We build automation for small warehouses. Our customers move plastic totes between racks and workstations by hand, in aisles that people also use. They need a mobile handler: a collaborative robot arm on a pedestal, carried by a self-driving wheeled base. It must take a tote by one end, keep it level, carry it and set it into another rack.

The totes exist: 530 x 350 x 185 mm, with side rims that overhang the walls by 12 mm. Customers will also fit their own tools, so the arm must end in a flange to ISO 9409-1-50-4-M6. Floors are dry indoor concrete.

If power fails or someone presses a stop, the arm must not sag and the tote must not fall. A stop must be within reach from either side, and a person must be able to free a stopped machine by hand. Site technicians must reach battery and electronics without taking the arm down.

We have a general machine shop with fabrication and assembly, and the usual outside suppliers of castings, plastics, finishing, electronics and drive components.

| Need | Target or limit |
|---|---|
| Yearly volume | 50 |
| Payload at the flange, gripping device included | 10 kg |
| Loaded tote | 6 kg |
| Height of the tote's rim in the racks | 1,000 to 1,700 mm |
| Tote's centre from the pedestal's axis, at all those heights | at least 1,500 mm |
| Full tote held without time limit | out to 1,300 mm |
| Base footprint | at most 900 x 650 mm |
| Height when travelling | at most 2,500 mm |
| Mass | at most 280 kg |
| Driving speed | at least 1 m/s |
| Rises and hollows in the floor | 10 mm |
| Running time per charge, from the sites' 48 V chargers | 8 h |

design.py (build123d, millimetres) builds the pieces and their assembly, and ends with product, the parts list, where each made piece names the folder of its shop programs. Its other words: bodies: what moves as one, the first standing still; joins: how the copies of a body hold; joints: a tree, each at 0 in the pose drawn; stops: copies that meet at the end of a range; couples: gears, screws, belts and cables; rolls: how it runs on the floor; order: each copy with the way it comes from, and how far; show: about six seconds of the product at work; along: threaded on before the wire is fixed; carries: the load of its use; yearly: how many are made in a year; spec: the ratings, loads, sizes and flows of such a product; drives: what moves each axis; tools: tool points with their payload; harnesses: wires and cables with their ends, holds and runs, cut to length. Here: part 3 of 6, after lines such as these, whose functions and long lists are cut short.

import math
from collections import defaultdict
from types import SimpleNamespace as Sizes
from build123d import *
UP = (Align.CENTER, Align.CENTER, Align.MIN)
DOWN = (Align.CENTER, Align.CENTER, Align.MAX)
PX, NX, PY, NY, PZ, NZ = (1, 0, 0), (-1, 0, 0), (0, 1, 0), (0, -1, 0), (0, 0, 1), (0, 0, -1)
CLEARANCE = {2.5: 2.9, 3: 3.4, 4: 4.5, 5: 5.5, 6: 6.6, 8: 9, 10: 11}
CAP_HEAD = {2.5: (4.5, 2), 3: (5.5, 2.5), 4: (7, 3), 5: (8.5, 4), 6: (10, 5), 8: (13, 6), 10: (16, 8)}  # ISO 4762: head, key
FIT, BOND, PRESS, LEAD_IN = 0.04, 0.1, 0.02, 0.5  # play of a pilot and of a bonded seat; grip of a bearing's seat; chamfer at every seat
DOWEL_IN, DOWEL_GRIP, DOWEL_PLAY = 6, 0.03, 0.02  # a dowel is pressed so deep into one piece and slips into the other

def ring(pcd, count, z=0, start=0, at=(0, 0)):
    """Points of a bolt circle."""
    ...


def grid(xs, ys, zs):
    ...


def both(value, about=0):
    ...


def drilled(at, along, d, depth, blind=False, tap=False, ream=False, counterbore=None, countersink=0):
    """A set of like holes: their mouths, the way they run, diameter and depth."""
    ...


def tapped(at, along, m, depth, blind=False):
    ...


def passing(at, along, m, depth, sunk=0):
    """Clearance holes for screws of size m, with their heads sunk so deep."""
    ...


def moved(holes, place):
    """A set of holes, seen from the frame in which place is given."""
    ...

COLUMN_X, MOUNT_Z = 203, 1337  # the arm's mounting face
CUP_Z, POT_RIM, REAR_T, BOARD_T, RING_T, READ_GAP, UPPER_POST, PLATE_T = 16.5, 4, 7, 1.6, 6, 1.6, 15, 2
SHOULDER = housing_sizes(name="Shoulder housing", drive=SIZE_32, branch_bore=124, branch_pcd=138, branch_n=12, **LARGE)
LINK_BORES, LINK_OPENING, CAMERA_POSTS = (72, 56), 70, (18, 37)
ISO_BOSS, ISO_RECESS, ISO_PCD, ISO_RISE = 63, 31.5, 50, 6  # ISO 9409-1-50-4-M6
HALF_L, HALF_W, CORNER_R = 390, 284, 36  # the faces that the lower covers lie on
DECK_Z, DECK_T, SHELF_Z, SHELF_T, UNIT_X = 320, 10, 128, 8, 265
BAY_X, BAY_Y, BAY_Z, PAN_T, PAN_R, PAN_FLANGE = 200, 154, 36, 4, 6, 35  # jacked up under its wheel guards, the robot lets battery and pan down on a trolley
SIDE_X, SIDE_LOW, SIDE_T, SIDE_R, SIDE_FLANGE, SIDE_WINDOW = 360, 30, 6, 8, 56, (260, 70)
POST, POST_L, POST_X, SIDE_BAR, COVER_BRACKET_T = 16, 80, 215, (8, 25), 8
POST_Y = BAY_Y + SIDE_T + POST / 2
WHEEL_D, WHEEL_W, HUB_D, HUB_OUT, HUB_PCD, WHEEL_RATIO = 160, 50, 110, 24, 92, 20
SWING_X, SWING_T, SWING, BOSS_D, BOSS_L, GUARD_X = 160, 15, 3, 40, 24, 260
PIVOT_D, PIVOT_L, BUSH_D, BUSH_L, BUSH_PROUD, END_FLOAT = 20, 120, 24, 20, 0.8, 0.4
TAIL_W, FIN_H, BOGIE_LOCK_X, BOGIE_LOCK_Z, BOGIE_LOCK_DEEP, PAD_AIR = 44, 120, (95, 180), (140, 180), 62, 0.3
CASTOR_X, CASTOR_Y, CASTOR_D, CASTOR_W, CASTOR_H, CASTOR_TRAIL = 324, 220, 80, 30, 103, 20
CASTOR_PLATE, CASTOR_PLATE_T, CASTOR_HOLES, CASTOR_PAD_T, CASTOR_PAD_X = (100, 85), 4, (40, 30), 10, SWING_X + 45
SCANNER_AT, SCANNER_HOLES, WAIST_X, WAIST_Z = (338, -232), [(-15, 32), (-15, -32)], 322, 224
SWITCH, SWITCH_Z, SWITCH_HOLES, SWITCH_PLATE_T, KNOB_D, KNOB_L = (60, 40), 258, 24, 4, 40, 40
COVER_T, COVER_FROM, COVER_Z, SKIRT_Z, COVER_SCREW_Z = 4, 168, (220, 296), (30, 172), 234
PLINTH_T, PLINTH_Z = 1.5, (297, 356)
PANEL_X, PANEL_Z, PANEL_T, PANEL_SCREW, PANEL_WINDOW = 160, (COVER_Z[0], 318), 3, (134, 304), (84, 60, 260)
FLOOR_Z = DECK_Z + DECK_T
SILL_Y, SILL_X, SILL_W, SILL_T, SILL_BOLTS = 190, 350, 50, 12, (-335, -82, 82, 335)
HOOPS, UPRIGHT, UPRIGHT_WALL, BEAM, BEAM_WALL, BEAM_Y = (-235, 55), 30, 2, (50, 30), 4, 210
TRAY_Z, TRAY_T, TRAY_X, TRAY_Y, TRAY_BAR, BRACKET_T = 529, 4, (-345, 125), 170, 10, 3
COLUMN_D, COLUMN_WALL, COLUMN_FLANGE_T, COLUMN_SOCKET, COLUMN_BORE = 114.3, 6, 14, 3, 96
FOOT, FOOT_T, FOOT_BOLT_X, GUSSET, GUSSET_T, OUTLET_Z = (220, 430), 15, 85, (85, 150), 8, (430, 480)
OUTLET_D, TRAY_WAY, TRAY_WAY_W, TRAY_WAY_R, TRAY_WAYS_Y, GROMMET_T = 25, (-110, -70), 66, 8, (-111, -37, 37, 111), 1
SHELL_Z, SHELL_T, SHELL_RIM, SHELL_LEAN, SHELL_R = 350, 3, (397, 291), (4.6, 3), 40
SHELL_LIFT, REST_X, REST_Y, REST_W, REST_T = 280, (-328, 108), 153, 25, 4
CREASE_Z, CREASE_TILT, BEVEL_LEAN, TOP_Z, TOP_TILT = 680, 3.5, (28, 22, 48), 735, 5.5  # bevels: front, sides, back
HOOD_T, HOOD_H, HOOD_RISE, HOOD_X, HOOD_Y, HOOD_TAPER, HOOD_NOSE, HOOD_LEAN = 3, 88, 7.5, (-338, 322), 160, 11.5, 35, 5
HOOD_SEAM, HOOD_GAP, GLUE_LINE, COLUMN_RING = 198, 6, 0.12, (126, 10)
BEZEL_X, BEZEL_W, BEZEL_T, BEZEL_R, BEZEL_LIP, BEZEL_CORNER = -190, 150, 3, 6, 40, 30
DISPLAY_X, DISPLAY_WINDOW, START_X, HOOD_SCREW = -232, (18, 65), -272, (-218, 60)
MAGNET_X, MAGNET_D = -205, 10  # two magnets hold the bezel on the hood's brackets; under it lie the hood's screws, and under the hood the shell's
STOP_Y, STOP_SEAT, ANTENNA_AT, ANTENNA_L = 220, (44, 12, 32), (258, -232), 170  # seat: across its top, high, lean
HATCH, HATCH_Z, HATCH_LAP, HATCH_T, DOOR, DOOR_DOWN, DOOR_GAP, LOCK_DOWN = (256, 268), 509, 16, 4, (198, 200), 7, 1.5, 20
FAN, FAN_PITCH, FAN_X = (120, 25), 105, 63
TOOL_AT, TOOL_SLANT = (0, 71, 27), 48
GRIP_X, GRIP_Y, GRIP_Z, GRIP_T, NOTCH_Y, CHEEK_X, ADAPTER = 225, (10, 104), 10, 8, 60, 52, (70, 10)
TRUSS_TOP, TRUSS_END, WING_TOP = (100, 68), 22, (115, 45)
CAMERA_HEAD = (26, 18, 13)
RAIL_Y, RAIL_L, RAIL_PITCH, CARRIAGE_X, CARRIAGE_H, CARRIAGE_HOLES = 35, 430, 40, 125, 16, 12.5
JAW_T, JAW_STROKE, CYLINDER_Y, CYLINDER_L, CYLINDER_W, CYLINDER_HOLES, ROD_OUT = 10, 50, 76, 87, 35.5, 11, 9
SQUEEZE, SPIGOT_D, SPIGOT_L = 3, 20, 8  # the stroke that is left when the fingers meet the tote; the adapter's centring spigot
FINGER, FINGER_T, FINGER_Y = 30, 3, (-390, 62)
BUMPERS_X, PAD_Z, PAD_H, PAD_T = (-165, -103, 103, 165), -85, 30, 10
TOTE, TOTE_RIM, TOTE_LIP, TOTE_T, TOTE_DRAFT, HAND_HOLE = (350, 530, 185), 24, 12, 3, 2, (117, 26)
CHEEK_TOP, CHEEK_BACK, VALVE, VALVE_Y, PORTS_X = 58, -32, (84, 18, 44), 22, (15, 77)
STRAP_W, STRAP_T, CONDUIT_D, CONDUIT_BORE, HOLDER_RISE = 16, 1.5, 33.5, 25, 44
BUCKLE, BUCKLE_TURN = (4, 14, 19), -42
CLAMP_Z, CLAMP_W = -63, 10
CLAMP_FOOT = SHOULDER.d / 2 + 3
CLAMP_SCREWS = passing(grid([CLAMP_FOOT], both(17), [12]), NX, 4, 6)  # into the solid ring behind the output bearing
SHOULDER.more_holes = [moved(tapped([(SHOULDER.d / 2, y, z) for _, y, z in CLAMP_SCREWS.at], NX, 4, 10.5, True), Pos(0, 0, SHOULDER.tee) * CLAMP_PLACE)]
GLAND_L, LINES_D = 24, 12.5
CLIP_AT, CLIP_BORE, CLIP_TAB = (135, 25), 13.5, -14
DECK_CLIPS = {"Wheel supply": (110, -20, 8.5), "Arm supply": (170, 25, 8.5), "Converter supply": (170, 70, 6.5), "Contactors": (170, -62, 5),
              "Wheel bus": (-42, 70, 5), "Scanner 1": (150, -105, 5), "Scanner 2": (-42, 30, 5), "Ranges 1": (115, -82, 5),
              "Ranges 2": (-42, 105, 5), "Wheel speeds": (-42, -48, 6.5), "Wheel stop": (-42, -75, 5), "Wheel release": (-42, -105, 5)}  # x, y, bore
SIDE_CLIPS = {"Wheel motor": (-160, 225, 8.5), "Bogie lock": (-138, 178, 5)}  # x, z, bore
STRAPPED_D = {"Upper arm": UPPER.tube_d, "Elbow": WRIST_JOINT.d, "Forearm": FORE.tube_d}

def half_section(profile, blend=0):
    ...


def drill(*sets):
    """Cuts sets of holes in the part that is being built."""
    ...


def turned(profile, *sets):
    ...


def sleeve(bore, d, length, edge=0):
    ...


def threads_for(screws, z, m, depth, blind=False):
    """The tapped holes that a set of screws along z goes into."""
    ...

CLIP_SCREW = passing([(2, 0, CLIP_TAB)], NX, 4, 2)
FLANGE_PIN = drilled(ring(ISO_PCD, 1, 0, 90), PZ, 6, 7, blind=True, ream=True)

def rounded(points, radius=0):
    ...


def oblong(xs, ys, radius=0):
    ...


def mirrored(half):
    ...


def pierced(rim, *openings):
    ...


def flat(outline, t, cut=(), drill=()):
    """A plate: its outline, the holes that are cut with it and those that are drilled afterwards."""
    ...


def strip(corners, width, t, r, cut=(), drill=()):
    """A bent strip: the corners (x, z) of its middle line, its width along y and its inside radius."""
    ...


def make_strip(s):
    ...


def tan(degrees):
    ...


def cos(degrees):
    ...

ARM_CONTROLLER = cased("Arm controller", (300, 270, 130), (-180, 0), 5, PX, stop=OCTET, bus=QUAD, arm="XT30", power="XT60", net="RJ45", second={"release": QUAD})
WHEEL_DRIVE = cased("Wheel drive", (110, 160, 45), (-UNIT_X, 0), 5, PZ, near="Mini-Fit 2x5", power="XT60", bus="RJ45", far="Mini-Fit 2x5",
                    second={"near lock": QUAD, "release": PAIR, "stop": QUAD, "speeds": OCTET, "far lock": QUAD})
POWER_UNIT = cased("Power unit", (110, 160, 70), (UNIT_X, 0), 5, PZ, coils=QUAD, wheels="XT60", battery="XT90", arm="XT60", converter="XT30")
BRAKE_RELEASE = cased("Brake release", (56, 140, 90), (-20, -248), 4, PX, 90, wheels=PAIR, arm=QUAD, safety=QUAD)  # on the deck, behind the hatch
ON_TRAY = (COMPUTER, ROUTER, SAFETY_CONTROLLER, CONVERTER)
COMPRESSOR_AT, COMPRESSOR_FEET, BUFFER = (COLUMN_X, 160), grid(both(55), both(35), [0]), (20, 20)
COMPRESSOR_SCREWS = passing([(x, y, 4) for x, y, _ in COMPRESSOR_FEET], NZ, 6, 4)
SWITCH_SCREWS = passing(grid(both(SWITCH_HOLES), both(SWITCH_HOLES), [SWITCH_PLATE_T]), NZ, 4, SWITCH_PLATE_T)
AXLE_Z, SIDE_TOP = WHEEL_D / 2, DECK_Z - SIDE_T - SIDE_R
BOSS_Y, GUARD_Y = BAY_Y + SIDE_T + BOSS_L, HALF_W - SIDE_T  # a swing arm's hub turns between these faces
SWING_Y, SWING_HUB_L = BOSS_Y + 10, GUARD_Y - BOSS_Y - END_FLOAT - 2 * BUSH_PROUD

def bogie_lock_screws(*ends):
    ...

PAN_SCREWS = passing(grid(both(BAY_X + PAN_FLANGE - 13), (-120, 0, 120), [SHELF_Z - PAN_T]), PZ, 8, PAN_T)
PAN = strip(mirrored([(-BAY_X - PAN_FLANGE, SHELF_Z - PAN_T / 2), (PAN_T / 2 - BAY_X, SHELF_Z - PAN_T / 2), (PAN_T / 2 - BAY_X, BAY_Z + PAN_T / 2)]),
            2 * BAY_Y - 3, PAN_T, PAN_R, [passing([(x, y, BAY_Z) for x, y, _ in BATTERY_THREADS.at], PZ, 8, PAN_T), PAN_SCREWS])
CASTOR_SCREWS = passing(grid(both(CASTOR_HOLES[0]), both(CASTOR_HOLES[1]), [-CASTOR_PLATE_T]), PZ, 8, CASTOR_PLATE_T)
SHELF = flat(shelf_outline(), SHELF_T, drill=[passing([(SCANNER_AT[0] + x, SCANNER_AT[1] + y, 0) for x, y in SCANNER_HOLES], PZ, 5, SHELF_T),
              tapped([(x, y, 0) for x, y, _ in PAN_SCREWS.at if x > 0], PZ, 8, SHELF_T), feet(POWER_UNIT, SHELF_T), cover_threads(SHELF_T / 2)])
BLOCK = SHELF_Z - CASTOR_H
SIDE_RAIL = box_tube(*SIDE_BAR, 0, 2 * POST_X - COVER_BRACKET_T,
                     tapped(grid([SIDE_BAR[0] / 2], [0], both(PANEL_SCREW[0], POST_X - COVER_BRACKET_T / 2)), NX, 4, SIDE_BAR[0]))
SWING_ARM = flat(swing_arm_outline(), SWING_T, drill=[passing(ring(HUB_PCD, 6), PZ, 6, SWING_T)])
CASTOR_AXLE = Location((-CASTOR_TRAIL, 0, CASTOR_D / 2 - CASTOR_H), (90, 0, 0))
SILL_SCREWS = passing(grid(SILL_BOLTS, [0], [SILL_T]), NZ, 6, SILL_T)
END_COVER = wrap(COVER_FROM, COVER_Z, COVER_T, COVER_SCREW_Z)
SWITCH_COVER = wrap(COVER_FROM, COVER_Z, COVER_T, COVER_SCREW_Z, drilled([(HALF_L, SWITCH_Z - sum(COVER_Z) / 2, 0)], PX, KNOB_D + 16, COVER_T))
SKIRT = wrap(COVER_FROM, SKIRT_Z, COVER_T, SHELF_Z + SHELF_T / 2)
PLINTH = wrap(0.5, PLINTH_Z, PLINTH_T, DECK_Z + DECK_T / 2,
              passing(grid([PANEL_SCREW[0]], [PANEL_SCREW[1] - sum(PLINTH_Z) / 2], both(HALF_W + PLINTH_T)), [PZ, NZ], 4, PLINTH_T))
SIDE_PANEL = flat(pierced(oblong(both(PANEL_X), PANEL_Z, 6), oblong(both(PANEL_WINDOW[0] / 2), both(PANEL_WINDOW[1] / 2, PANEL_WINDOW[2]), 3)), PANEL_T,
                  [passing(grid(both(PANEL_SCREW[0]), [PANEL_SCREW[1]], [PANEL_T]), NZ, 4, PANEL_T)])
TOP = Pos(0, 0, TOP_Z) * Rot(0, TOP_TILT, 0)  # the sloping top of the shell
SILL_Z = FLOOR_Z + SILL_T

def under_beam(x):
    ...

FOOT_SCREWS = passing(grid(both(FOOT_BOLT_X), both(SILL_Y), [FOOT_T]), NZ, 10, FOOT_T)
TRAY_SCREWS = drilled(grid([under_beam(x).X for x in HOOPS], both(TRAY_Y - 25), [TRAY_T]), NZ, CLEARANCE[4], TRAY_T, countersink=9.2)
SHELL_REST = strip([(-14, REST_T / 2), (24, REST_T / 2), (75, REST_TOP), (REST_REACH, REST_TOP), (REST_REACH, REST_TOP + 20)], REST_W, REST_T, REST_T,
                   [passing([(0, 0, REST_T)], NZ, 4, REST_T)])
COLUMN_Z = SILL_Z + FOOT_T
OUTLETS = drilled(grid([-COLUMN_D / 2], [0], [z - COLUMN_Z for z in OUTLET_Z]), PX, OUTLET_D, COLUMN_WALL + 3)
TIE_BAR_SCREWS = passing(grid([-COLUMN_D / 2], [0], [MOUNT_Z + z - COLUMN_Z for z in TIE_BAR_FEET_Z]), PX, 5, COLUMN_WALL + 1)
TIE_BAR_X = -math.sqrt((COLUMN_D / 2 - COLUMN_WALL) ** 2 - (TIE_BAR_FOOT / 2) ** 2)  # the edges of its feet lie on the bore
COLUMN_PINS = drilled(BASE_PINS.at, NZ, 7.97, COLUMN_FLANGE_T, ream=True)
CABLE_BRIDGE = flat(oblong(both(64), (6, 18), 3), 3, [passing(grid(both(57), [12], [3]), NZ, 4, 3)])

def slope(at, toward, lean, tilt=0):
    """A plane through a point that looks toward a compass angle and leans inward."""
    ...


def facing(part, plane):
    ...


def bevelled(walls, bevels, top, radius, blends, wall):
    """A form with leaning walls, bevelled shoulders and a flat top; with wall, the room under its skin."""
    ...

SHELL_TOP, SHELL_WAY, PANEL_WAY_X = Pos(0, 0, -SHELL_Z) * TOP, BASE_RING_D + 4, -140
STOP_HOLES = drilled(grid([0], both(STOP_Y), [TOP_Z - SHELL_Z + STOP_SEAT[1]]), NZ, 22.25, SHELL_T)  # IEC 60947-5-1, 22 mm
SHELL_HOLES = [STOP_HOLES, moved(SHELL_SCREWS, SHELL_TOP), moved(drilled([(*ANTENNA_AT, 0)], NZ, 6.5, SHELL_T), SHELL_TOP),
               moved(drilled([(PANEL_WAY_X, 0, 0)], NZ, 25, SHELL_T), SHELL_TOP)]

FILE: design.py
def shell_form(wall=0):
    (x, y), high = SHELL_RIM, CREASE_Z - SHELL_Z
    walls = [slope((s * x, 0, 0), 90 - 90 * s, SHELL_LEAN[0]) for s in (1, -1)] + [slope((0, s * y, 0), 90 * s, SHELL_LEAN[1]) for s in (1, -1)]
    bevels = [slope((0, s * (y - high * tan(SHELL_LEAN[1])), high), 90 * s, BEVEL_LEAN[1], CREASE_TILT) for s in (1, -1)]
    for s in (1, -1):
        z = high - s * (x - high * tan(SHELL_LEAN[0])) * tan(CREASE_TILT)
        bevels.append(slope((s * (x - z * tan(SHELL_LEAN[0])), 0, z), 90 - 90 * s, BEVEL_LEAN[1 + s]))
    across, _, lean = STOP_SEAT
    r = across / 2 - wall * tan(45 - lean / 2)
    with BuildPart() as seat:
        Cone(r + 17 * tan(lean), r, 17, align=DOWN)
        fillet(seat.edges().sort_by(Axis.Z)[-1], 7 - wall)
    with BuildPart() as part:
        add(bevelled(walls, bevels, Plane(SHELL_TOP), SHELL_R, (12, 14), wall))
        with Locations(*[(u, v, w - wall) for u, v, w in STOP_HOLES.at]):
            add(seat.part)
    return part.part


def hatch_opening():
    return Plane.XZ * oblong(both(HATCH[0] / 2), both(HATCH[1] / 2, HATCH_Z - SHELL_Z), 4)


def make_shell():
    with BuildPart() as part:
        add(shell_form())
        add(shell_form(SHELL_T), mode=Mode.SUBTRACT)
        with Locations((COLUMN_X, 0, 0)):  # it goes on over the column's flange, and slides up the column for service
            Cylinder(SHELL_WAY / 2, TOP_Z, align=UP, mode=Mode.SUBTRACT)
        extrude(hatch_opening(), SHELL_RIM[1], both=True, mode=Mode.SUBTRACT)
        drill(*SHELL_HOLES)
    return part.part


# Hood and cowl stand on z = 0, the top of the shell.
HOOD_TOP = Pos(0, 0, HOOD_H) * Rot(0, -HOOD_RISE, 0)
HOOD_COLUMN = Plane(HOOD_TOP).intersect(Axis((COLUMN_X, 0, 0), PZ).located(TOP.inverse()))
HOOD_NOTCH = COLUMN_D + 4
HOOD_SCREWS = drilled(grid([HOOD_SCREW[0]], both(HOOD_SCREW[1]), [0]), NZ, CLEARANCE[3], HOOD_T, countersink=7)
MAGNET_HOLES = drilled(grid([MAGNET_X], both(HOOD_SCREW[1]), [0]), NZ, MAGNET_D + 0.5, HOOD_T)


def hood_form(wall=0):
    (front, back), top = HOOD_X, Plane(HOOD_TOP)
    walls = [slope((front, 0, 0), 180, HOOD_NOSE), slope((back, 0, 0), 0, 2 * HOOD_LEAN)] + [slope((0, s * HOOD_Y, 0), s * (90 - HOOD_TAPER), HOOD_LEAN) for s in (1, -1)]
    with BuildPart() as part:
        with Locations((0, 0, -HOOD_T)):  # trimmed off
            Box(1000, 1000, 300, align=UP)
        for plane in (top, *walls):
            split(bisect_by=plane.offset(-wall), keep=Keep.BOTTOM)
        for end, radius in ((0, 24), (-1, 60)):
            rising = part.edges().filter_by(lambda e: abs((e % 0.5).Z) > 0.6)
            fillet(rising.group_by(Axis.X)[end], radius - wall)
        fillet(facing(part, top).edges(), 10 - wall)
    return part.part


def hood_window():
    return oblong((START_X - 15, DISPLAY_X + 21), both(43), 4)


def hood_half(side):
    with BuildPart() as part:
        add(hood_form())
        add(hood_form(HOOD_T), mode=Mode.SUBTRACT)
        split(bisect_by=Plane.XY.offset(GLUE_LINE))
        split(bisect_by=Plane((HOOD_SEAM + side * HOOD_GAP / 2, 0, 0), z_dir=(side, 0, 0)))
        with Locations((HOOD_COLUMN.X, 0, 0)):
            Cylinder(HOOD_NOTCH / 2, 200, align=UP, mode=Mode.SUBTRACT)
    return part.part


def make_hood():
    with BuildPart() as part:
        add(hood_half(-1))
        extrude(HOOD_TOP * hood_window(), 10, both=True, mode=Mode.SUBTRACT)
        drill(moved(HOOD_SCREWS, HOOD_TOP), moved(MAGNET_HOLES, HOOD_TOP))
    return part.part


def make_cowl():
    return hood_half(1)


def make_column_ring():
    bore = math.floor(0.98 * COLUMN_D)
    return turned([(bore, 0), (COLUMN_RING[0], 0), (*COLUMN_RING, 4), (bore, COLUMN_RING[1])])


def on_hood(x, height):
    p = (HOOD_TOP * Pos(x, 0, height)).position
    return p.X, p.Z


BRACKET_WEB, BRACKET_TIP = (on_hood(HOOD_SCREW[0] + x, -HOOD_T - BRACKET_T / 2) for x in (-33, 20))
HOOD_BRACKET = strip([(HOOPS[0] + 8, BRACKET_T / 2), (BRACKET_WEB[0], BRACKET_T / 2), BRACKET_WEB, BRACKET_TIP], 20, BRACKET_T, BRACKET_T,
                     [passing([(HOOPS[0], 0, BRACKET_T)], NZ, 4, BRACKET_T)],
                     [moved(tapped([(HOOD_SCREW[0], 0, -HOOD_T)], NZ, 3, BRACKET_T), HOOD_TOP), drilled([(HOOPS[0], 0, on_hood(HOOPS[0], 0)[1])], NZ, 11, 8)])
BEZEL_KNEE = Plane(HOOD_TOP).offset(BEZEL_T / 2).intersect(slope((HOOD_X[0], 0, 0), 180, HOOD_NOSE).offset(BEZEL_T / 2)).intersect(Plane.XZ)
BEZEL = strip([on_hood(BEZEL_X, BEZEL_T / 2), (BEZEL_KNEE.X, BEZEL_KNEE.Z), (BEZEL_KNEE.X - BEZEL_LIP * cos(90 - HOOD_NOSE), BEZEL_KNEE.Z - BEZEL_LIP * cos(HOOD_NOSE))],
              BEZEL_W, BEZEL_T, BEZEL_R, [moved(drilled([(START_X, 0, 0)], PZ, 19.2, BEZEL_T), HOOD_TOP)])


def bezel_cuts():
    """The display's window and the two clipped corners, on the hood's top."""
    corners = [rounded([(BEZEL_X + 1, s * (BEZEL_W / 2 - BEZEL_CORNER - 2)), (BEZEL_X + 1, s * (BEZEL_W / 2 + 2)), (BEZEL_X - BEZEL_CORNER / 2 - 1, s * (BEZEL_W / 2 + 2))]) for s in (1, -1)]
    return [oblong(both(DISPLAY_WINDOW[0] / 2, DISPLAY_X), both(DISPLAY_WINDOW[1] / 2), 1), *corners]


def make_bezel():
    with BuildPart() as part:
        add(make_strip(BEZEL))
        for cut in bezel_cuts():
            extrude(HOOD_TOP * cut, 10, both=True, mode=Mode.SUBTRACT)
    return part.part


def make_bezel_magnet():
    with BuildPart() as part:
        Cylinder(MAGNET_D / 2, HOOD_T, align=UP)
    return part.part


def make_display():
    with BuildPart() as part:
        Box(DISPLAY_WINDOW[0] - 1, DISPLAY_WINDOW[1] - 1, BEZEL_T - 0.5, align=UP)
        Box(26, 71, 7, align=DOWN)
        with Locations((0, 0, -7)):
            Box(36, 80, 1.6, align=DOWN)
    return part.part


def make_start_button():
    return turned([(0, -30), (17, -30), (17, -16), (19, -16), (19, 0), (22, 0), (22, 2, 0.8), (14.5, 2), (14.5, 2.3), (0, 2.3)])


def make_panel_nut(m, across, high):
    with BuildPart() as part:
        with BuildSketch():
            RegularPolygon(across / 2, 6, major_radius=False)
            Circle(m / 2, mode=Mode.SUBTRACT)
        extrude(amount=high)
    return part.part


def make_stop_switch():
    with BuildPart() as part:
        revolve(half_section([(0, -47), (21, -47), (21, -16), (22, -16), (22, 0), (29.5, 0), (29.5, 11, 2), (20, 11), (20, 15), (14.2, 15), (14.2, 5), (16, 5), (16, -2), (0, -2)]), Axis.Z)
    return part.part


def make_stop_head():
    return turned([(0, 3), (15.8, 3), (15.8, 5), (14, 5), (14, 20), (20, 22), (30, 28), (30, 39, 3), (0, 39)])


def make_antenna():
    return turned([(0, -12), (6, -12), (6, 0), (13, 0), (13, 28, 1), (10, 28), (7, ANTENNA_L, 2), (0, ANTENNA_L)])


# The hatch's pieces lie in the shell's side, with their backs on z = 0.
DOOR_Y = both(DOOR[1] / 2, -DOOR_DOWN)
KNUCKLE_D, HINGE_LEAF, HINGE_L = 4, 14, 180
HINGE_AT = (0, DOOR_Y[0] - KNUCKLE_D / 2 - 0.2, 0)
BACKING = oblong(both(HATCH[0] / 2 + HATCH_LAP), both(HATCH[1] / 2 + HATCH_LAP), 8)
HATCH_FRAME = flat(pierced(BACKING, oblong(both(DOOR[0] / 2 + 0.6), (HINGE_AT[1] - HATCH_T, DOOR_Y[1] + DOOR_GAP), 0.5)), HATCH_T)
LOCK_HOLE = Pos(0, DOOR_Y[1] - LOCK_DOWN) * (Circle(9.6) & Rectangle(16.2, 20))
HATCH_DOOR = flat(pierced(oblong(both(DOOR[0] / 2), DOOR_Y, 2), LOCK_HOLE), HATCH_T)
FAN_THREADS = tapped(grid(both(FAN_PITCH / 2), both(FAN_PITCH / 2), [0]), NZ, 4, 10)
VENT_PANEL = flat(pierced(BACKING, *(Pos(x, y) * SlotOverall(90, 6) for x in both(FAN_X) for y in range(-44, 45, 11))), HATCH_T,
                  [passing([(side + x, y, HATCH_T) for side in both(FAN_X) for x, y, _ in FAN_THREADS.at], NZ, 4, HATCH_T)])


def make_hinge_leaf(side):
    """The frame's leaf (side -1) has the pin and the two outer knuckles."""
    middle = HINGE_L / 3 - side * 0.2
    with BuildPart() as part:
        extrude(oblong(both(HINGE_L / 2), sorted((0, side * HINGE_LEAF))), 1, dir=NZ)
        Cylinder(KNUCKLE_D / 2, HINGE_L, rotation=(0, 90, 0))
        with Locations(*grid([0] if side < 0 else both(HINGE_L / 2 + middle / 2), [0], [0])):
            Box(middle if side < 0 else HINGE_L, KNUCKLE_D + 0.4, 6, mode=Mode.SUBTRACT)
        Cylinder(1 if side < 0 else 1.05, HINGE_L, rotation=(0, 90, 0), mode=Mode.ADD if side < 0 else Mode.SUBTRACT)
    return part.part


def make_lock_body():
    with BuildPart() as part:
        revolve(half_section([(13.1, -16), (19, -16), (19, 0), (23, 0), (23, 2.5, 1), (13.1, 2.5)]), Axis.Z)
        with Locations(*grid(both(10), [0], [0])):
            Box(4, 20, 16, align=DOWN, mode=Mode.SUBTRACT)
    return part.part


def make_lock_plug():
    with BuildPart() as part:
        revolve(half_section([(0, -18), (15, -18), (15, -16.1), (13, -16.1), (13, 2.6), (15, 2.6), (15, 3.4), (0, 3.4)]), Axis.Z)
        extrude(Plane.YZ * rounded(mirrored([(10, 3), (10, 13)]), 1.5), 2, both=True)  # the thumb turn
        with Locations((0, 0, -18)):
            Box(7, 7, 2, align=DOWN)
        with Locations((0, 0, -20)):
            Cylinder(2, 9, align=UP, mode=Mode.SUBTRACT)
    return part.part


def make_lock_cam():
    with BuildPart() as part:
        crank = [(-8, -20), (16, -20), (16, -HATCH_T - 2), (35, -HATCH_T - 2), (35, -HATCH_T), (14, -HATCH_T), (14, -18), (-8, -18)]
        extrude(Plane.YZ * rounded(crank), 8, both=True)
        Box(7, 7, 50, mode=Mode.SUBTRACT)
    return part.part


def make_fan():
    with BuildPart() as part:
        extrude(oblong(both(FAN[0] / 2), both(FAN[0] / 2), 5), FAN[1], dir=NZ)
        Cylinder(FAN[0] / 2 - 2, FAN[1], align=DOWN, mode=Mode.SUBTRACT)
        with Locations((0, 0, -FAN[1])):
            Cylinder(21, FAN[1] - 3, align=UP)
            with PolarLocations(0, 2, 45, 180):
                Box(FAN[0] + 10, 5, 2.5, align=UP)
        with Locations((0, 0, -12)):
            with PolarLocations(37, 7):
                Box(38, 24, 1.2, rotation=(35, 0, 0))
        drill(FAN_THREADS)
    return part.part


# ---------------------------------------------------------------- gripper and tote
# Two fingers close under the tote's rim and squeeze its walls with 140 N each; bumpers and a thrust pad bear on its end.

TOOL_FACE = Pos(TOOL_AT) * Rot(TOOL_SLANT - 90, 0, 0) * Rot(0, 0, -90)  # z into the arm, x up the slant
HEAD_PLACE = Pos(0, GRIP_Y[0] - GRIP_T / 2, TRUSS_TOP[1])
ACROSS, ALONG = Location(Plane.XZ), Location(Plane.YZ)

GRIP_TOP, GRIP_MID, CHEEK_OUT = GRIP_Z + GRIP_T, GRIP_Z + GRIP_T / 2, CHEEK_X + GRIP_T
JAW_Z, JAW_OPEN, FINGER_X = GRIP_Z - CARRIAGE_H - JAW_T / 2, JAW_STROKE - SQUEEZE, TOTE[0] / 2 - TOTE_LIP - TOTE_T * tan(TOTE_DRAFT) + FINGER
ROD_X, PAD_Y = CHEEK_OUT + CYLINDER_L + ROD_OUT, PAD_T - TOTE_LIP + (PAD_Z + PAD_H / 2) * tan(TOTE_DRAFT)
CHEEK_FRONT = [(x, z) for x in both(CHEEK_X + GRIP_T / 2) for z in (GRIP_TOP + 6, CHEEK_TOP - 5)]
TRUSS_SCREWS = passing([*grid(range(-210, 211, 60), [GRIP_MID], [GRIP_T]), *((x, z, GRIP_T) for x, z in CHEEK_FRONT)], NZ, 3, GRIP_T)
WING_SCREWS = passing(grid((90, 150, 210), [GRIP_MID], [GRIP_T]), NZ, 3, GRIP_T)
RAIL_SCREWS = drilled(grid(range(-5 * RAIL_PITCH, 6 * RAIL_PITCH, RAIL_PITCH), [0], [-10]), PZ, CLEARANCE[3], 10, counterbore=(6, 4.5))
VALVE_SCREWS = passing(grid(both(VALVE[0] / 2 - 4), [0], [6]), NZ, 3, 6)
CARRIAGE_SCREWS = passing(grid(both(CARRIAGE_HOLES, CARRIAGE_X), both(CARRIAGE_HOLES, RAIL_Y), [0]), PZ, 3, JAW_T)
FINGER_SCREWS = passing(grid([FINGER_X - 14], (20, 54), [JAW_Z + JAW_T / 2 + FINGER_T]), NZ, 5, FINGER_T)
ROD_SCREW = passing([(ROD_X + 12, CYLINDER_Y, JAW_T / 2)], NX, 6, 12)
PAD_SCREWS = drilled(grid(both(CHEEK_X + GRIP_T / 2), both(8), [PAD_T]), NZ, CLEARANCE[3], PAD_T, countersink=7.4)
ADAPTER_SCREWS = passing(ring(ISO_PCD, 4, 0, 45), PZ, 6, ADAPTER[1])  # ISO 9409-1-50-4-M6
ADAPTER_THREADS = tapped(grid((1, 27), both(CHEEK_X), [ADAPTER[1] / 2]), [PY, NY] * 2, 5, 12, True)
CHEEK_SCREWS = passing([(y, z, GRIP_T) for _, y, z in moved(ADAPTER_THREADS, TOOL_FACE * Pos(0, 0, -ADAPTER[1])).at[::2]], NZ, 5, GRIP_T)
CYLINDER_SCREWS = passing([(CYLINDER_Y + s * CYLINDER_HOLES, JAW_Z - s * CYLINDER_HOLES, 0) for s in (1, -1)], PZ, 5, GRIP_T)
CHEEK_HEEL = drilled([(GRIP_Y[1] - 12, GRIP_MID, 0)], PZ, CLEARANCE[4], GRIP_T, countersink=9.2)
HEEL_TURNED = drilled([(GRIP_Y[1] - 12, GRIP_MID, GRIP_T)], NZ, CLEARANCE[4], GRIP_T, countersink=9.2)  # one cheek serves both sides


def truss_outline():
    (x, top), low, high = TRUSS_TOP, GRIP_TOP + 10, TRUSS_TOP[1] - 11
    sides = [rounded([(s * u, v) for u, v in ((63, high), (x, high), (x + 78, low), (82, low))], 2) for s in (1, -1)]
    return pierced(rounded(mirrored([(GRIP_X, GRIP_Z), (GRIP_X, TRUSS_END), (x, top)]), 4), rounded(mirrored([(64, low), (38, high)]), 2), *sides)


def gripper_plate_outline():
    half = [(GRIP_X, GRIP_Y[0]), (GRIP_X, GRIP_Y[1]), (CHEEK_OUT, GRIP_Y[1]), (CHEEK_OUT, NOTCH_Y)]
    ports = [Pos(s * (CHEEK_OUT + PORTS_X[0]), CYLINDER_Y) * Circle(6.5) for s in (1, -1)]
    return pierced(rounded(mirrored(half)), *ports, *(oblong(both(55, x), (54, 90), 8) for x in both(150)))


HEAD_SCREWS = passing(grid(both(CAMERA_HEAD[0] / 2 + 5), [0], [2]), NZ, 3, 2)
TRUSS = flat(truss_outline(), GRIP_T, drill=[TRUSS_SCREWS, tapped([(x, TRUSS_TOP[1], GRIP_T / 2) for x, _, _ in HEAD_SCREWS.at], NY, 3, 7.5, True)])
WING = flat(pierced(rounded([(CHEEK_OUT, GRIP_Z), (GRIP_X, GRIP_Z), (GRIP_X, TRUSS_END - 2), WING_TOP, (CHEEK_OUT, WING_TOP[1])], 3),
                    rounded([(CHEEK_OUT + 10, GRIP_TOP + 4), (175, GRIP_TOP + 4), (WING_TOP[0], WING_TOP[1] - 9), (CHEEK_OUT + 10, WING_TOP[1] - 9)], 2)), GRIP_T, drill=[WING_SCREWS])
GRIPPER_PLATE = flat(gripper_plate_outline(), GRIP_T, drill=[
    tapped([(x, GRIP_Y[0], GRIP_T / 2) for x, z, _ in TRUSS_SCREWS.at if z == GRIP_MID], PY, 3, 9, True),
    tapped([(s * x, GRIP_Y[1], GRIP_T / 2) for s in (1, -1) for x, _, _ in WING_SCREWS.at], NY, 3, 9, True),
    tapped([(x, RAIL_Y, 0) for x, _, _ in RAIL_SCREWS.at] + [(x, VALVE_Y, 0) for x, _, _ in VALVE_SCREWS.at], PZ, 3, GRIP_T),
    tapped(grid(both(CHEEK_OUT), [CHEEK_HEEL.at[0][0]], [GRIP_T / 2]), [NX, PX], 4, 10, True)])
CHEEK = flat(rounded([(GRIP_Y[0], GRIP_TOP), (NOTCH_Y, GRIP_TOP), (NOTCH_Y, CHEEK_BACK), (PAD_Y + 20, PAD_Z + PAD_H / 2), (PAD_Y, PAD_Z + PAD_H / 2), (PAD_Y, PAD_Z - PAD_H / 2),
                      (PAD_Y + 30, PAD_Z - PAD_H / 2), (GRIP_Y[1], CHEEK_BACK), (GRIP_Y[1], GRIP_TOP), (NOTCH_Y - 6, CHEEK_TOP), (GRIP_Y[0], CHEEK_TOP)]), GRIP_T,
             drill=[CHEEK_SCREWS, CYLINDER_SCREWS, CHEEK_HEEL, HEEL_TURNED,
                    tapped([(GRIP_Y[0], z, GRIP_T / 2) for _, z in CHEEK_FRONT[:2]] + grid([PAD_Y], both(8, PAD_Z), [GRIP_T / 2]), PX, 3, 9, True)])
TOOL_ADAPTER = flat(oblong(both(ADAPTER[0] / 2), both(CHEEK_X)), ADAPTER[1], drill=[
    ADAPTER_SCREWS, ADAPTER_THREADS, drilled(FLANGE_PIN.at, PZ, 5.97, ADAPTER[1], ream=True), drilled([(0, 0, 0)], PZ, SPIGOT_D, ADAPTER[1], ream=True)])
SPIGOT_PROFILE = [(12, -SPIGOT_L), (SPIGOT_D + 0.06, -SPIGOT_L, LEAD_IN), (SPIGOT_D + 0.06, 0), (ISO_RECESS - FIT, 0, 0.3), (ISO_RECESS - FIT, ISO_RISE - 1, LEAD_IN), (12, ISO_RISE - 1)]
JAW = flat(rounded([(CARRIAGE_X - 22, 12), (FINGER_X - FINGER_T, 12), (FINGER_X - FINGER_T, FINGER_Y[1]), (ROD_X + 12, FINGER_Y[1]), (ROD_X + 12, CYLINDER_Y + 11),
                    (ROD_X, CYLINDER_Y + 11), (ROD_X, 55), (CARRIAGE_X - 22, 55)], 2), JAW_T, drill=[CARRIAGE_SCREWS, ROD_SCREW, threads_for(FINGER_SCREWS, JAW_T, 5, JAW_T)])
THRUST_PAD = flat(oblong(both(CHEEK_OUT + 1), both(PAD_H / 2), 3), PAD_T, drill=[PAD_SCREWS, tapped([(0, 0, 0)], PZ, 12, PAD_T)])
FINGER_L = FINGER_Y[1] - FINGER_Y[0]


def finger_holes(hand):
    return passing(grid([FINGER_X - FINGER_SCREWS.at[0][0]], [0], [FINGER_L / 2 + hand * (y - sum(FINGER_Y) / 2) for _, y, _ in FINGER_SCREWS.at]), PY, 5, FINGER_T)


def make_finger(hand):
    with BuildPart() as part:
        extrude(rounded([(0, 0), (FINGER, 0), (FINGER, FINGER_T), (FINGER_T, FINGER_T), (FINGER_T, FINGER), (0, FINGER)]), FINGER_L, dir=PZ)
        drill(finger_holes(hand))
    return part.part


def make_centring_spigot():
    return turned(SPIGOT_PROFILE)


def make_rail():
    with BuildPart() as part:
        Box(RAIL_L, 15, 10, align=DOWN)
        with Locations(*grid([0], both(7.5), [-7])):  # ball tracks
            Box(RAIL_L, 2.4, 2.4, mode=Mode.SUBTRACT)
        drill(RAIL_SCREWS)
    return part.part


CARRIAGE_THREADS = tapped(grid(both(CARRIAGE_HOLES), both(CARRIAGE_HOLES), [-CARRIAGE_H]), PZ, 3, 5)


def make_carriage():
    with BuildPart() as part:
        with Locations((0, 0, -CARRIAGE_H)):
            Box(58.8, 32, 12, align=UP)
        Box(60, 15.06, 10.03, align=DOWN, mode=Mode.SUBTRACT)
        with Locations(*grid([0], both(7.53), [-7])):
            Box(58.8, 2.4, 2.34)
        drill(CARRIAGE_THREADS)
    return part.part


CYLINDER_THREADS = tapped(grid([0], both(CYLINDER_HOLES), both(CYLINDER_HOLES)), PX, 5, 12)
CYLINDER_PORTS = tapped(grid(PORTS_X, [0], [CYLINDER_W / 2]), NZ, 5, 9)
LYING = Rot(0, 90, 0)


def make_cylinder_body():
    with BuildPart() as part:
        extrude(Plane.YZ * oblong(both(CYLINDER_W / 2), both(CYLINDER_W / 2), 4), CYLINDER_L, dir=PX)
        add(LYING * turned([(0, 12), (20, 12), (20, 30 + JAW_STROKE), (10.1, 30 + JAW_STROKE), (10.1, CYLINDER_L), (0, CYLINDER_L)]), mode=Mode.SUBTRACT)
        with Locations((32, 0, CYLINDER_W / 2)):  # its magnetic switch
            Box(20, 6, 6)
        drill(CYLINDER_THREADS, CYLINDER_PORTS)
    return part.part


ROD_THREAD = tapped([(0, 0, CYLINDER_L + ROD_OUT)], NZ, 6, 12)


def make_cylinder_rod():
    piston = [(d, z + SQUEEZE) for d, z in ((0, 12), (10, 12), (10, 19), (19.9, 19), (19.9, 24), (13, 24), (13, 30), (10, 30))]
    return turned([*piston, (10, CYLINDER_L + ROD_OUT, LEAD_IN), (0, CYLINDER_L + ROD_OUT)], ROD_THREAD)


FITTING_H = 16


def make_air_fitting():
    return turned([(2.5, -4), (5, -4), (5, 0), (10, 0), (10, FITTING_H - 3), (8, FITTING_H - 3), (8, FITTING_H - 2), (10, FITTING_H - 2), (10, FITTING_H), (4, FITTING_H), (4, 3), (2.5, 3)])


VALVE_PORTS = (-26, -13, 0, 13, 26)


def make_valve():
    length, width, height = VALVE
    with BuildPart() as part:
        Box(length, width, 6, align=UP)
        Box(length - 16, width, height, align=UP)
        with Locations(*grid(VALVE_PORTS, [0], [height])):
            Cylinder(5, 8, align=UP)
            Cylinder(2, 16, mode=Mode.SUBTRACT)
        with Locations(*(Plane(p, z_dir=PY) for p in grid(both(20), [width / 2], [9]))):  # exhaust throttles
            Cylinder(4, 12, align=UP)
        drill(VALVE_SCREWS)
    return part.part


def make_tote_sensor():
    return turned([(0, -28), (10, -28), (10, -22), (12, -22), (12, -4), (17, -4), (17, 0), (12, 0), (12, PAD_T - 1), (0, PAD_T - 1)])


def make_bumper():
    with BuildPart() as part:
        Box(11, 16, GRIP_Z + TOTE_T, align=(Align.CENTER, Align.MIN, Align.MAX))
    return part.part


def make_tote():
    width, length, high = TOTE
    rim = oblong(both(width / 2), both(length / 2), 12)
    walls = lambda inset, deep: [Pos(0, 0, -z) * oblong(*(both(s / 2 - inset - z * tan(TOTE_DRAFT)) for s in (width, length)), 10) for z in (0, deep)]
    with BuildPart() as part:
        loft(walls(TOTE_LIP, high), ruled=True)
        for z in (0, TOTE_T - TOTE_RIM):
            extrude(Pos(0, 0, z) * rim, TOTE_T, dir=NZ)
        extrude(Pos(0, 0, 6 - high) * oblong(both(width / 2 - 4), both(length / 2 - 4), 12), TOTE_T, dir=PZ)
        with Locations(*grid((-126, -64, 64, 126), [0], [0])):  # ribs
            Box(TOTE_T, length - 8, high - 6, align=DOWN)
        with Locations(*grid([0], range(-220, 221, 110), [-TOTE_RIM])):
            Box(width - 8, TOTE_T, high - 6 - TOTE_RIM, align=DOWN)
        loft(walls(TOTE_LIP + TOTE_T, high - TOTE_T), ruled=True, mode=Mode.SUBTRACT)
        with Locations((0, 0, -TOTE_RIM)):
            Box(HAND_HOLE[0], length, HAND_HOLE[1], align=DOWN, mode=Mode.SUBTRACT)
        with Locations((0, TOTE_LIP + 2 - length / 2, -TOTE_RIM)):  # label holder
            Box(HAND_HOLE[0] + 9, 6, 115, align=DOWN)
    return part.part


# ---------------------------------------------------------------- dress pack, sockets and fasteners

def strap_loop(link, grow):
    """Round the tube and over the holder's bridge."""
    r, top = (STRAPPED_D[link] / 2 + rise + grow for rise in (0, 3))
    with BuildSketch() as sketch:
        with BuildLine():
            arc = CenterArc((0, 0), r, 30, 300)
            Polyline(arc @ 1, (top, -8), (top, 8), arc @ 0)
        make_face()
    return sketch.sketch


def make_strap(link):
    with BuildPart() as part:
        extrude(pierced(strap_loop(link, STRAP_T), strap_loop(link, 0)), STRAP_W / 2, both=True)
        with PolarLocations(STRAPPED_D[link] / 2 + 0.5, 1, BUCKLE_TURN):
            Box(*BUCKLE, align=(Align.MIN, Align.CENTER, Align.CENTER))
    return part.part


def holder_eye(t, z=0):
    return Vector(STRAPPED_D[t.link] / 2 + HOLDER_RISE, 0, z)


def make_conduit_holder(t):
    with BuildPart() as part:
        with BuildSketch():
            Rectangle(holder_eye(t).X, 16, align=(Align.MIN, Align.CENTER))
            with Locations(holder_eye(t)):
                Circle(t.bore / 2 + 3)
                Rectangle(10, t.bore + 16)
                Circle(t.bore / 2, mode=Mode.SUBTRACT)
            Circle(STRAPPED_D[t.link] / 2, mode=Mode.SUBTRACT)
        extrude(amount=STRAP_W / 2 + 2, both=True)
        add(make_strap(t.link), mode=Mode.SUBTRACT)
    return part.part


def make_conduit_clamp():
    r, outward = SHOULDER.d / 2, (Align.MIN, Align.CENTER, Align.CENTER)
    with BuildPart() as part:
        Box(r + HOLDER_RISE, 24, CLAMP_W, align=outward)
        with Locations((0, 0, 4)):
            Box(CLAMP_FOOT, 46, 28, align=outward)
        Cylinder(r, 2 * r, mode=Mode.SUBTRACT)
        with Locations((r + HOLDER_RISE, 0, 0)):
            Cylinder(CONDUIT_D / 2 + 3, CLAMP_W)
            Cylinder(CONDUIT_D / 2, CLAMP_W, mode=Mode.SUBTRACT)
        drill(CLAMP_SCREWS)
    return part.part


def make_conduit_insert():
    """It closes the conduit's end and grips the lines."""
    return turned([(LINES_D, 0), (CONDUIT_D + 6, 0), (CONDUIT_D + 6, 2, 0.5), (LINES_D + 10, 5), (LINES_D, 5, 2)])


def make_cable_gland():
    with BuildPart() as part:
        revolve(half_section([(0, -8), (25, -8), (25, 0), (28, 0), (28, GLAND_L, 4), (0, GLAND_L)]), Axis.Z)
        with BuildSketch(Plane.XY, Plane.XY.offset(8)):
            RegularPolygon(15, 6, major_radius=False)
        extrude(amount=6)
        revolve(half_section([(0, -8), (20, -8), (LINES_D, GLAND_L / 2), (LINES_D, GLAND_L - 3), (LINES_D + 4, GLAND_L), (0, GLAND_L)]), Axis.Z, mode=Mode.SUBTRACT)
    return part.part


def clip_eye(bore):
    return Vector(bore / 2 + 2.5, 0, 0)


def make_cable_clip(bore):
    with BuildPart() as part:
        Box(2, 19, 19, align=(Align.MIN, Align.CENTER, Align.CENTER))
        with Locations(clip_eye(bore)):
            Cylinder(bore / 2 + 1.5, 10)
            Cylinder(bore / 2, 10, mode=Mode.SUBTRACT)
    return part.part


def make_screwed_clip():
    with BuildPart() as part:
        add(make_cable_clip(CLIP_BORE))
        with Locations((0, 0, CLIP_TAB)):
            Box(2, 12, 12, align=(Align.MIN, Align.CENTER, Align.CENTER))
        drill(CLIP_SCREW)
    return part.part


def make_tool_socket():
    return turned([(0, -10), (12, -10), (12, 0), (15, 0), (15, 3), (10, 3), (10, 8), (8, 8), (8, 1), (0, 1)])


CAMERA_THREADS = tapped(grid([0], both(CAMERA_POSTS[1]), [0]), PZ, 3, 5)


def make_wrist_camera():
    with BuildPart() as part:
        extrude(Pos(0, 0, 6) * rounded([(-22, -40), (4, -40), (18, -22), (18, 22), (4, 40), (-22, 40)], 2), BOARD_T, dir=PZ)
        with Locations(*CAMERA_THREADS.at):
            Cylinder(2.75, 6, align=UP)
        drill(CAMERA_THREADS)
    return part.part


def make_camera_head():
    """On top of the truss it looks along the fingers, whose tips stand 25 degrees to each side and 12 below its axis"""
    width, depth, high = CAMERA_HEAD
    with BuildPart() as part:
        with Locations((0, GRIP_T / 2, 0)):
            Box(width, depth, high, align=(Align.CENTER, Align.MAX, Align.MIN))
        fillet(part.edges().filter_by(Axis.Y).group_by(Axis.Z)[-1], 2)
        Box(width + 18, GRIP_T, 2, align=UP)
        with Locations(Plane((0, GRIP_T / 2 - depth, high / 2), z_dir=NY)):
            Cylinder(5, 3, align=UP)
        drill(HEAD_SCREWS)
    return part.part


def screw_with_socket(profile, key, top):
    with BuildPart() as part:
        revolve(half_section([(0, profile[0][1]), *profile, (0, top)]), Axis.Z)
        with BuildSketch(Plane.XY.offset(top)):
            RegularPolygon(key / 2, 6, major_radius=False)
        extrude(amount=-0.55 * key, mode=Mode.SUBTRACT)
    return part.part


LOW_KEY = {3: 2, 4: 2.5, 5: 3, 6: 4, 8: 5}


def make_cap_screw(m, length):
    head, key = CAP_HEAD[m]
    return screw_with_socket([(m, -length), (m, 0), (head, 0), (head, m)], key, m)


def make_button_screw(m, length):
    head = 1.9 * m if m < 6 else 1.75 * m
    return screw_with_socket([(m, -length), (m, 0), (head, 0), (head, 0.15 * m), (m, 0.55 * m)], LOW_KEY[m], 0.55 * m)


def make_sunk_screw(m, length):
    return screw_with_socket([(m, -length), (m, -0.62 * m), (2.24 * m, 0)], LOW_KEY[m], 0)


def make_set_screw(m, length):
    return screw_with_socket([(m, -length, 0.35), (m, 0)], m / 2, 0)


def make_lock_screw():
    return screw_with_socket([(4, -7), (4, 0), (11, 0), (11, 1), (6, 2.4)], LOW_KEY[4], 2.4)


def make_dowel(d, length):
    return turned([(0, 0), (d, 0, LEAD_IN), (d, length, LEAD_IN), (0, length)])


SPACER_STUD = 6


def spacer_thread(length):
    return tapped([(0, 0, length)], NZ, 3, 7)


def make_spacer(length):
    with BuildPart() as part:
        with BuildSketch():
            RegularPolygon(2.75, 6, major_radius=False)
        extrude(amount=length)
        Cylinder(1.5, SPACER_STUD, align=DOWN)
        drill(spacer_thread(length))
    return part.part


def make_board_washer():
    return sleeve(3.2, 6, 2)


# ---------------------------------------------------------------- where each copy sits, and the order of assembly

PLACES, BODIES, JOINS, JOINTS, COUPLES, MOTORS, STOPS, ORDER = defaultdict(list), {"chassis": []}, [], [], [], [], [], []
CLIPS = {}
HERE, FLIP, ALL_ROUND = Location(), Rot(180, 0, 0), (0.5, 0.5)
SCREW_SIZE = {d: m for m, d in CLEARANCE.items()}


def lift(z):
    return Pos(0, 0, z)


class Stage:
    """Steps of assembly, given in one frame and for one body."""

    def __init__(self, body, frame=HERE, steps=ORDER):
        self.body, self.frame, self.steps = body, frame, steps

    def at(self, place=HERE, body=None):
        return Stage(body or self.body, self.frame * place, self.steps)

    def aside(self):
        return Stage(self.body, self.frame, [])

    def point(self, *p):
        return [round(v, 3) + 0 for v in (self.frame * Pos(*p)).position]

    def way(self, v):
        return [round(c, 6) + 0 for c in Axis((0, 0, 0), v).located(self.frame).direction]

    def moves(self, *shifts):
        return [[round(c * Vector(shift).length, 4) for c in self.way(shift)] for shift in shifts]

    def put(self, piece, *places, way=PZ, travel=60, join=None, **how):
        """Puts copies of a piece, and returns their names. Without a way they come with the step before; join: (kind, copies)."""
        names = [f"{piece}-{len(PLACES[piece]) + k + 1}" for k in range(len(places) or 1)]
        PLACES[piece] += [self.frame * place for place in places or [HERE]]
        BODIES.setdefault(self.body, []).extend(names)
        if way:
            self.steps.append({"put": [], **(how or {"from": self.way(way), "travel": travel})})
        self.steps[-1]["put"] += names
        if join:
            JOINS.extend([name, other, join[0]] for name in names for other in join[1])
        return names

    def take(self, name, group, way=PZ, travel=60, **how):
        self.steps += [{"group": name, "steps": group.steps}, {"put": ["@" + name], **(how or {"from": self.way(way), "travel": travel})}]

    def screw(self, holes, length, kind="Cap", beside=None):
        """Screws in a set of holes; beside: they come in from the side, from further out by these shares of their x and y."""
        m = SCREW_SIZE[holes.d]
        sunk = holes.counterbore[1] if holes.counterbore else (holes.countersink - 2.24 * m) / 2 if holes.countersink else 0
        piece, clear = f"{kind} screw M{m:g}x{length}", length + sunk + 2
        for along in dict.fromkeys(holes.along):
            out = -Vector(along)
            seats = [Location(Plane(at, z_dir=out)) * lift(-sunk) for at, a in zip(holes.at, holes.along) if a == along]
            if not beside:
                self.put(piece, *seats, way=tuple(out), travel=clear)
            for seat in seats if beside else ():
                self.put(piece, seat, path=self.moves(out * clear, (seat.position.X * beside[0], seat.position.Y * beside[1], 0)))

    def dowel(self, seats, into):
        (d, length), out = seats.pin, -Vector(seats.along[0])
        self.put(f"Dowel {d}x{length}", *(Location(Plane(at, z_dir=out)) * lift(-DOWEL_IN) for at in seats.at), way=tuple(out), travel=length, join=("press", into))

    def joint(self, name, on, kind="hinge", at=(0, 0, 0), axis=PZ, **more):
        JOINTS.append({"name": name, "type": kind, "on": on, "moves": self.body, "at": self.point(at), "axis": self.way(axis), **more})

    def clip(self, cable, on, bore, **how):
        """A clip for the cable of this name, which runs along z; x points away from the face that carries it."""
        copy = self.put(f"Cable clip {int(bore)}", way=PX, travel=20, join=("glue", [on]), **how)
        CLIPS[cable] = {"by": copy[0], "at": self.point(clip_eye(bore)), "along": self.way(PZ)}

    def mount(self, unit, length, low_room=False):
        unit.stage = self.at(unit.place)
        unit.stage.put(unit.name, travel=20, **({"path": self.moves((0, 0, 70), (-150, 0, 0))} if low_room else {}))
        unit.stage.screw(unit.screws, length, beside=low_room and (1, 0))


WORLD = Stage("chassis")
ENDS, SIDES = (HERE, Rot(0, 0, 180)), {"near": -1, "far": 1}
ISOLATOR = WORLD.at(Pos(SIDE_X - SWITCH_PLATE_T, 0, SWITCH_Z) * ALONG)


def sideways(side, x, y, z):
    return Location(Plane((x, side * y, z), PX, (0, side, 0)))


def weld_chassis():
    """MIG fillet welds in a jig."""
    plates = WORLD.put("Side plate", *(end * ACROSS * lift(BAY_Y) for end in ENDS))
    shelves = [end.put("Castor shelf", lift(SHELF_Z), way=PX, travel=200, join=("weld", plates))[0] for end in map(WORLD.at, ENDS)]
    blocks = grid(both(CASTOR_HOLES[0], CASTOR_X), both(CASTOR_Y, CASTOR_PLATE[1] / 2), [SHELF_Z - BLOCK / 2])
    WORLD.put("Castor block", *(Pos(p) * ACROSS for p in blocks), way=NZ, join=("weld", shelves[:1]))
    ISOLATOR.put("Switch plate", join=("weld", plates))
    for side, wall in zip(map(WORLD.at, ENDS), plates):
        side.put("Pivot boss", *(ACROSS * Pos(x, AXLE_Z, BAY_Y + SIDE_T) for x in both(SWING_X)), way=NY, join=("weld", [wall]))
        side.put("Wheel guard", ACROSS * lift(GUARD_Y), way=NY, join=("weld", shelves))
        side.put("Cover post", *(Pos(s * HALF_L, -POST_Y, COVER_SCREW_Z) * Rot(0, -90 * s, 0) for s in (1, -1)), way=NY, join=("weld", [wall]))
        beside = side.put("Cover bracket", *(Pos(x, 0) * ENDS[1] * ALONG * lift(-COVER_BRACKET_T / 2) for x in both(POST_X)), way=NY, join=("weld", [wall]))
        side.put("Side rail", Location(Plane((SIDE_RAIL.length / 2, SIDE_BAR[0] / 2 - HALF_W, PANEL_SCREW[1]), NY, NX)), way=NY, join=("weld", beside))


def fit_scanners():
    for end in map(WORLD.at, ENDS):
        end.put("Scanner", Pos(*SCANNER_AT, SHELF_Z + SHELF_T), way=PX)
        end.at(lift(SHELF_Z)).screw(SHELF.drill[0], 16, "Button")


def fit_castor(carrier, x, y):
    top, k = carrier.at(Pos(x, y, CASTOR_H)), len(PLACES["Castor plate"]) + 1
    fork, wheel = top.at(body=f"castor fork {k}"), top.at(CASTOR_AXLE, f"castor wheel {k}")
    top.put("Castor plate", way=NZ)
    fork.put("Castor fork", way=None)
    wheel.put("Castor wheel", way=None)
    top.screw(CASTOR_SCREWS, 12, "Button")
    fork.joint(f"castor swivel {k}", carrier.body)
    wheel.joint(wheel.body, fork.body, axis=NZ)


def fit_running_gear():
    for (name, side), end in zip(SIDES.items(), ENDS):
        arm, out = WORLD.aside().at(body=f"{name} swing arm"), (0, side, 0)
        arm.joint(f"{name} suspension", "chassis", at=(-SWING_X, side * SWING_Y, AXLE_Z), axis=PY, range=list(both(SWING)))
        plate_ = arm.put("Swing arm", Pos(0, side * SWING_Y + SWING_T / 2, AXLE_Z) * ACROSS)
        arm.put("Castor pad", Pos(-CASTOR_X, side * CASTOR_Y, CASTOR_H), join=("weld", plate_))
        pivot = arm.at(sideways(side, -SWING_X, BOSS_Y + END_FLOAT / 2 + BUSH_PROUD, AXLE_Z))
        barrel = pivot.put("Swing hub", join=("weld", plate_))
        for z, way in ((-BUSH_PROUD, NZ), (SWING_HUB_L + BUSH_PROUD - BUSH_L, PZ)):
            pivot.put("Pivot bush", lift(z), way=way, join=("press", barrel))
        hub = arm.at(sideways(side, 0, SWING_Y + SWING_T / 2, AXLE_Z))
        wheel = hub.at(body=f"{name} wheel")
        motor = hub.put("Wheel motor") + wheel.put("Drive wheel", way=None)
        hub.at(lift(-SWING_T)).screw(SWING_ARM.drill[0], 25)
        fit_castor(arm, -CASTOR_X, side * CASTOR_Y)
        WORLD.take(f"{name} drive", arm, NZ, 170)
        _, stop = WORLD.put("Pivot pin", *(sideways(side, x, HALF_W - PIVOT_L, AXLE_Z) for x in both(SWING_X)), way=out, travel=130)
        WORLD.at(end).put("Set screw M6x10", *(Pos(x, BOSS_L / 2 - BOSS_Y, AXLE_Z + BOSS_D / 2) for x in both(SWING_X)), travel=12)
        WORLD.put("Bogie lock", sideways(side, 0, BAY_Y + SIDE_T, sum(BOGIE_LOCK_Z) / 2), path=[[-60, 0, 0], [0, 0, 50], [0, side * 140, 0]])
        WORLD.at(end * ACROSS * lift(BAY_Y)).screw(bogie_lock_screws(-side), 16, "Button")
        STOPS.extend({"joint": f"{name} suspension", "at": angle, "between": [*plate_, stop]} for angle in both(SWING))
        WORLD.at(body=wheel.body).joint(wheel.body, arm.body, at=hub.point(0, 0, HUB_OUT + WHEEL_W / 2), axis=PY)
        MOTORS.append({"joint": wheel.body, "by": motor, "rated": 14, "peak": 40, "speed": 860, "brake": True})
        fit_castor(WORLD, CASTOR_X, side * CASTOR_Y)


def fit_platform():
    pack = WORLD.aside()
    pack.put("Battery pan")
    pack.put("Battery", lift(BAY_Z + PAN_T), travel=100)
    pack.screw(PAN.cut[0], 16, "Button")
    WORLD.take("battery", pack, NZ, 240)
    WORLD.screw(PAN_SCREWS, 10)
    for unit in (WHEEL_DRIVE, POWER_UNIT):
        WORLD.at(lift(SHELF_Z + SHELF_T)).mount(unit, 8)
    knob = ISOLATOR.at(body="main switch")
    pair = ISOLATOR.put("Main switch", way=NZ, travel=KNOB_L + 5) + knob.put("Switch knob", way=None)
    ISOLATOR.screw(SWITCH_SCREWS, 10, "Button")
    knob.joint("main switch", "chassis", range=[0, 90], holds_by=pair)
    for k, side in enumerate(SIDES.values(), 1):
        over_guard = [[0, side * 20, 0], [0, 0, 30], [0, side * 120, 0]]
        for cable, (x, z, bore) in SIDE_CLIPS.items():
            WORLD.at(Location(Plane((x, side * (BAY_Y + SIDE_T), z), (0, side, 0), PX))).clip(f"{cable} {k}", f"Side plate-{k}", bore, path=over_guard)
    deck = WORLD.aside().at(lift(DECK_Z))
    deck.put("Deck plate")
    for cable, (x, y, bore) in DECK_CLIPS.items():
        deck.at(Pos(x, y) * LYING).clip(cable, "Deck plate-1", bore)
    WORLD.take("deck", deck)
    WORLD.at(lift(FLOOR_Z)).mount(ARM_CONTROLLER, 10)


def fit_lower_covers():
    for piece, cover, heights, ends in (("Plinth", PLINTH, PLINTH_Z, ENDS), ("Switch cover", SWITCH_COVER, COVER_Z, ENDS[:1]),
                                        ("End cover", END_COVER, COVER_Z, ENDS[1:]), ("Skirt", SKIRT, SKIRT_Z, ENDS)):
        for end in ends:
            level = WORLD.at(end * lift(sum(heights) / 2) * ACROSS)
            level.put(piece, way=PX, travel=400)
            level.screw(cover.cut[0], 8 if cover is PLINTH else 10, "Button")
    for end in ENDS:
        side = WORLD.at(end * ACROSS * lift(HALF_W + PLINTH_T))
        panel = side.put("Side panel")
        side.screw(SIDE_PANEL.cut[0], 10, "Button")
        side.put("Charging socket", Pos(0, PANEL_WINDOW[2], PANEL_T), join=("snap", panel))

def fit_frame():
    frame = WORLD.aside()
    sills = frame.put("Frame sill", *(Pos(0, y, FLOOR_Z) for y in both(SILL_Y)))
    for x, piece in zip(HOOPS, ("Front upright", "Rear upright")):
        uprights = [name for y, sill in zip(both(SILL_Y), sills) for name in frame.put(piece, Pos(under_beam(x).X, y, SILL_Z), join=("weld", [sill]))]
        frame.put("Tray rail", Pos(under_beam(x).X, SILL_Y - UPRIGHT / 2, TRAY_Z - UPRIGHT / 2) * ACROSS, way=PX, join=("weld", uprights))
        frame.put("Top beam", TOP * Pos(x, BEAM_Y, -SHELL_T - BEAM[1] / 2) * ACROSS, join=("weld", uprights))
    WORLD.take("frame", frame, travel=200)
    for y in both(SILL_Y):
        WORLD.at(Pos(0, y, FLOOR_Z)).screw(SILL_SCREWS, 30)
    case = BRAKE_RELEASE.stage = WORLD.at(lift(FLOOR_Z) * BRAKE_RELEASE.place)
    knob = case.at(lift(BRAKE_RELEASE.size[2]), "release knob")
    pair = case.put("Brake release", travel=20) + knob.put("Release knob", way=None)
    case.screw(BRAKE_RELEASE.screws, 12)
    knob.joint("brake release", "chassis", range=[-45, 270], holds_by=pair)
    column = WORLD.aside().at(Pos(COLUMN_X, 0, COLUMN_Z))
    foot = column.put("Column foot", lift(-FOOT_T))
    pipe = column.put("Column", join=("weld", foot))
    for turn in range(45, 360, 90):
        column.at(Rot(0, 0, turn)).put("Column gusset", Pos(COLUMN_D / 2, GUSSET_T / 2) * ACROSS, way=PX, join=("weld", foot + pipe))
    flange = column.put("Column flange", lift(MOUNT_Z - COLUMN_Z), join=("weld", pipe))
    WORLD.take("column", column, travel=20, path=[[0, 0, 20], [300, 0, 0]])
    WORLD.at(Pos(COLUMN_X, 0, SILL_Z)).screw(FOOT_SCREWS, 25)
    WORLD.at(column.frame).put("Column grommet", *(Location(Plane(at, PZ, NX)) for at in OUTLETS.at), way=NX, travel=20, join=("snap", pipe))
    top = WORLD.at(Pos(COLUMN_X, 0, MOUNT_Z))
    top.put("Base pin", *(Pos(x, y, -12) for x, y, _ in COLUMN_PINS.at), join=("press", flange))
    top.put("Tie bar", Pos(TIE_BAR_X, 0) * ALONG, path=[[20, 0, 0], [0, 0, 700]])
    WORLD.at(column.frame).screw(TIE_BAR_SCREWS, 16, "Button")
    top.put("Cable bridge")
    top.screw(CABLE_BRIDGE.cut[0], 8, "Button")
    pump = WORLD.at(Pos(*COMPRESSOR_AT, COLUMN_Z))
    pump.put("Rubber buffer", *map(Pos, COMPRESSOR_FEET))
    pump.at(lift(BUFFER[1])).put("Compressor")
    pump.at(lift(BUFFER[1])).screw(COMPRESSOR_SCREWS, 10)
    tray = WORLD.at(lift(TRAY_Z))
    tray.put("Tray", way=NX, travel=420)
    tray.screw(TRAY_SCREWS, 10, "Sunk")
    tray.put("Tray grommet", *(Pos(0, y) for y in TRAY_WAYS_Y), travel=20, join=("snap", ["Tray-1"]))
    for unit in reversed(ON_TRAY):
        tray.at(lift(TRAY_T)).mount(unit, 6, unit.at[0] > 0)
    for x, y, z in grid(REST_X, both(REST_Y), [TRAY_T]):
        rest = tray.at(Pos(x, y, z) * Rot(0, 0, 0 if x > 0 else math.copysign(90, -y)))
        rest.put("Shell rest", travel=20)
        rest.screw(SHELL_REST.cut[0], 10, "Button")
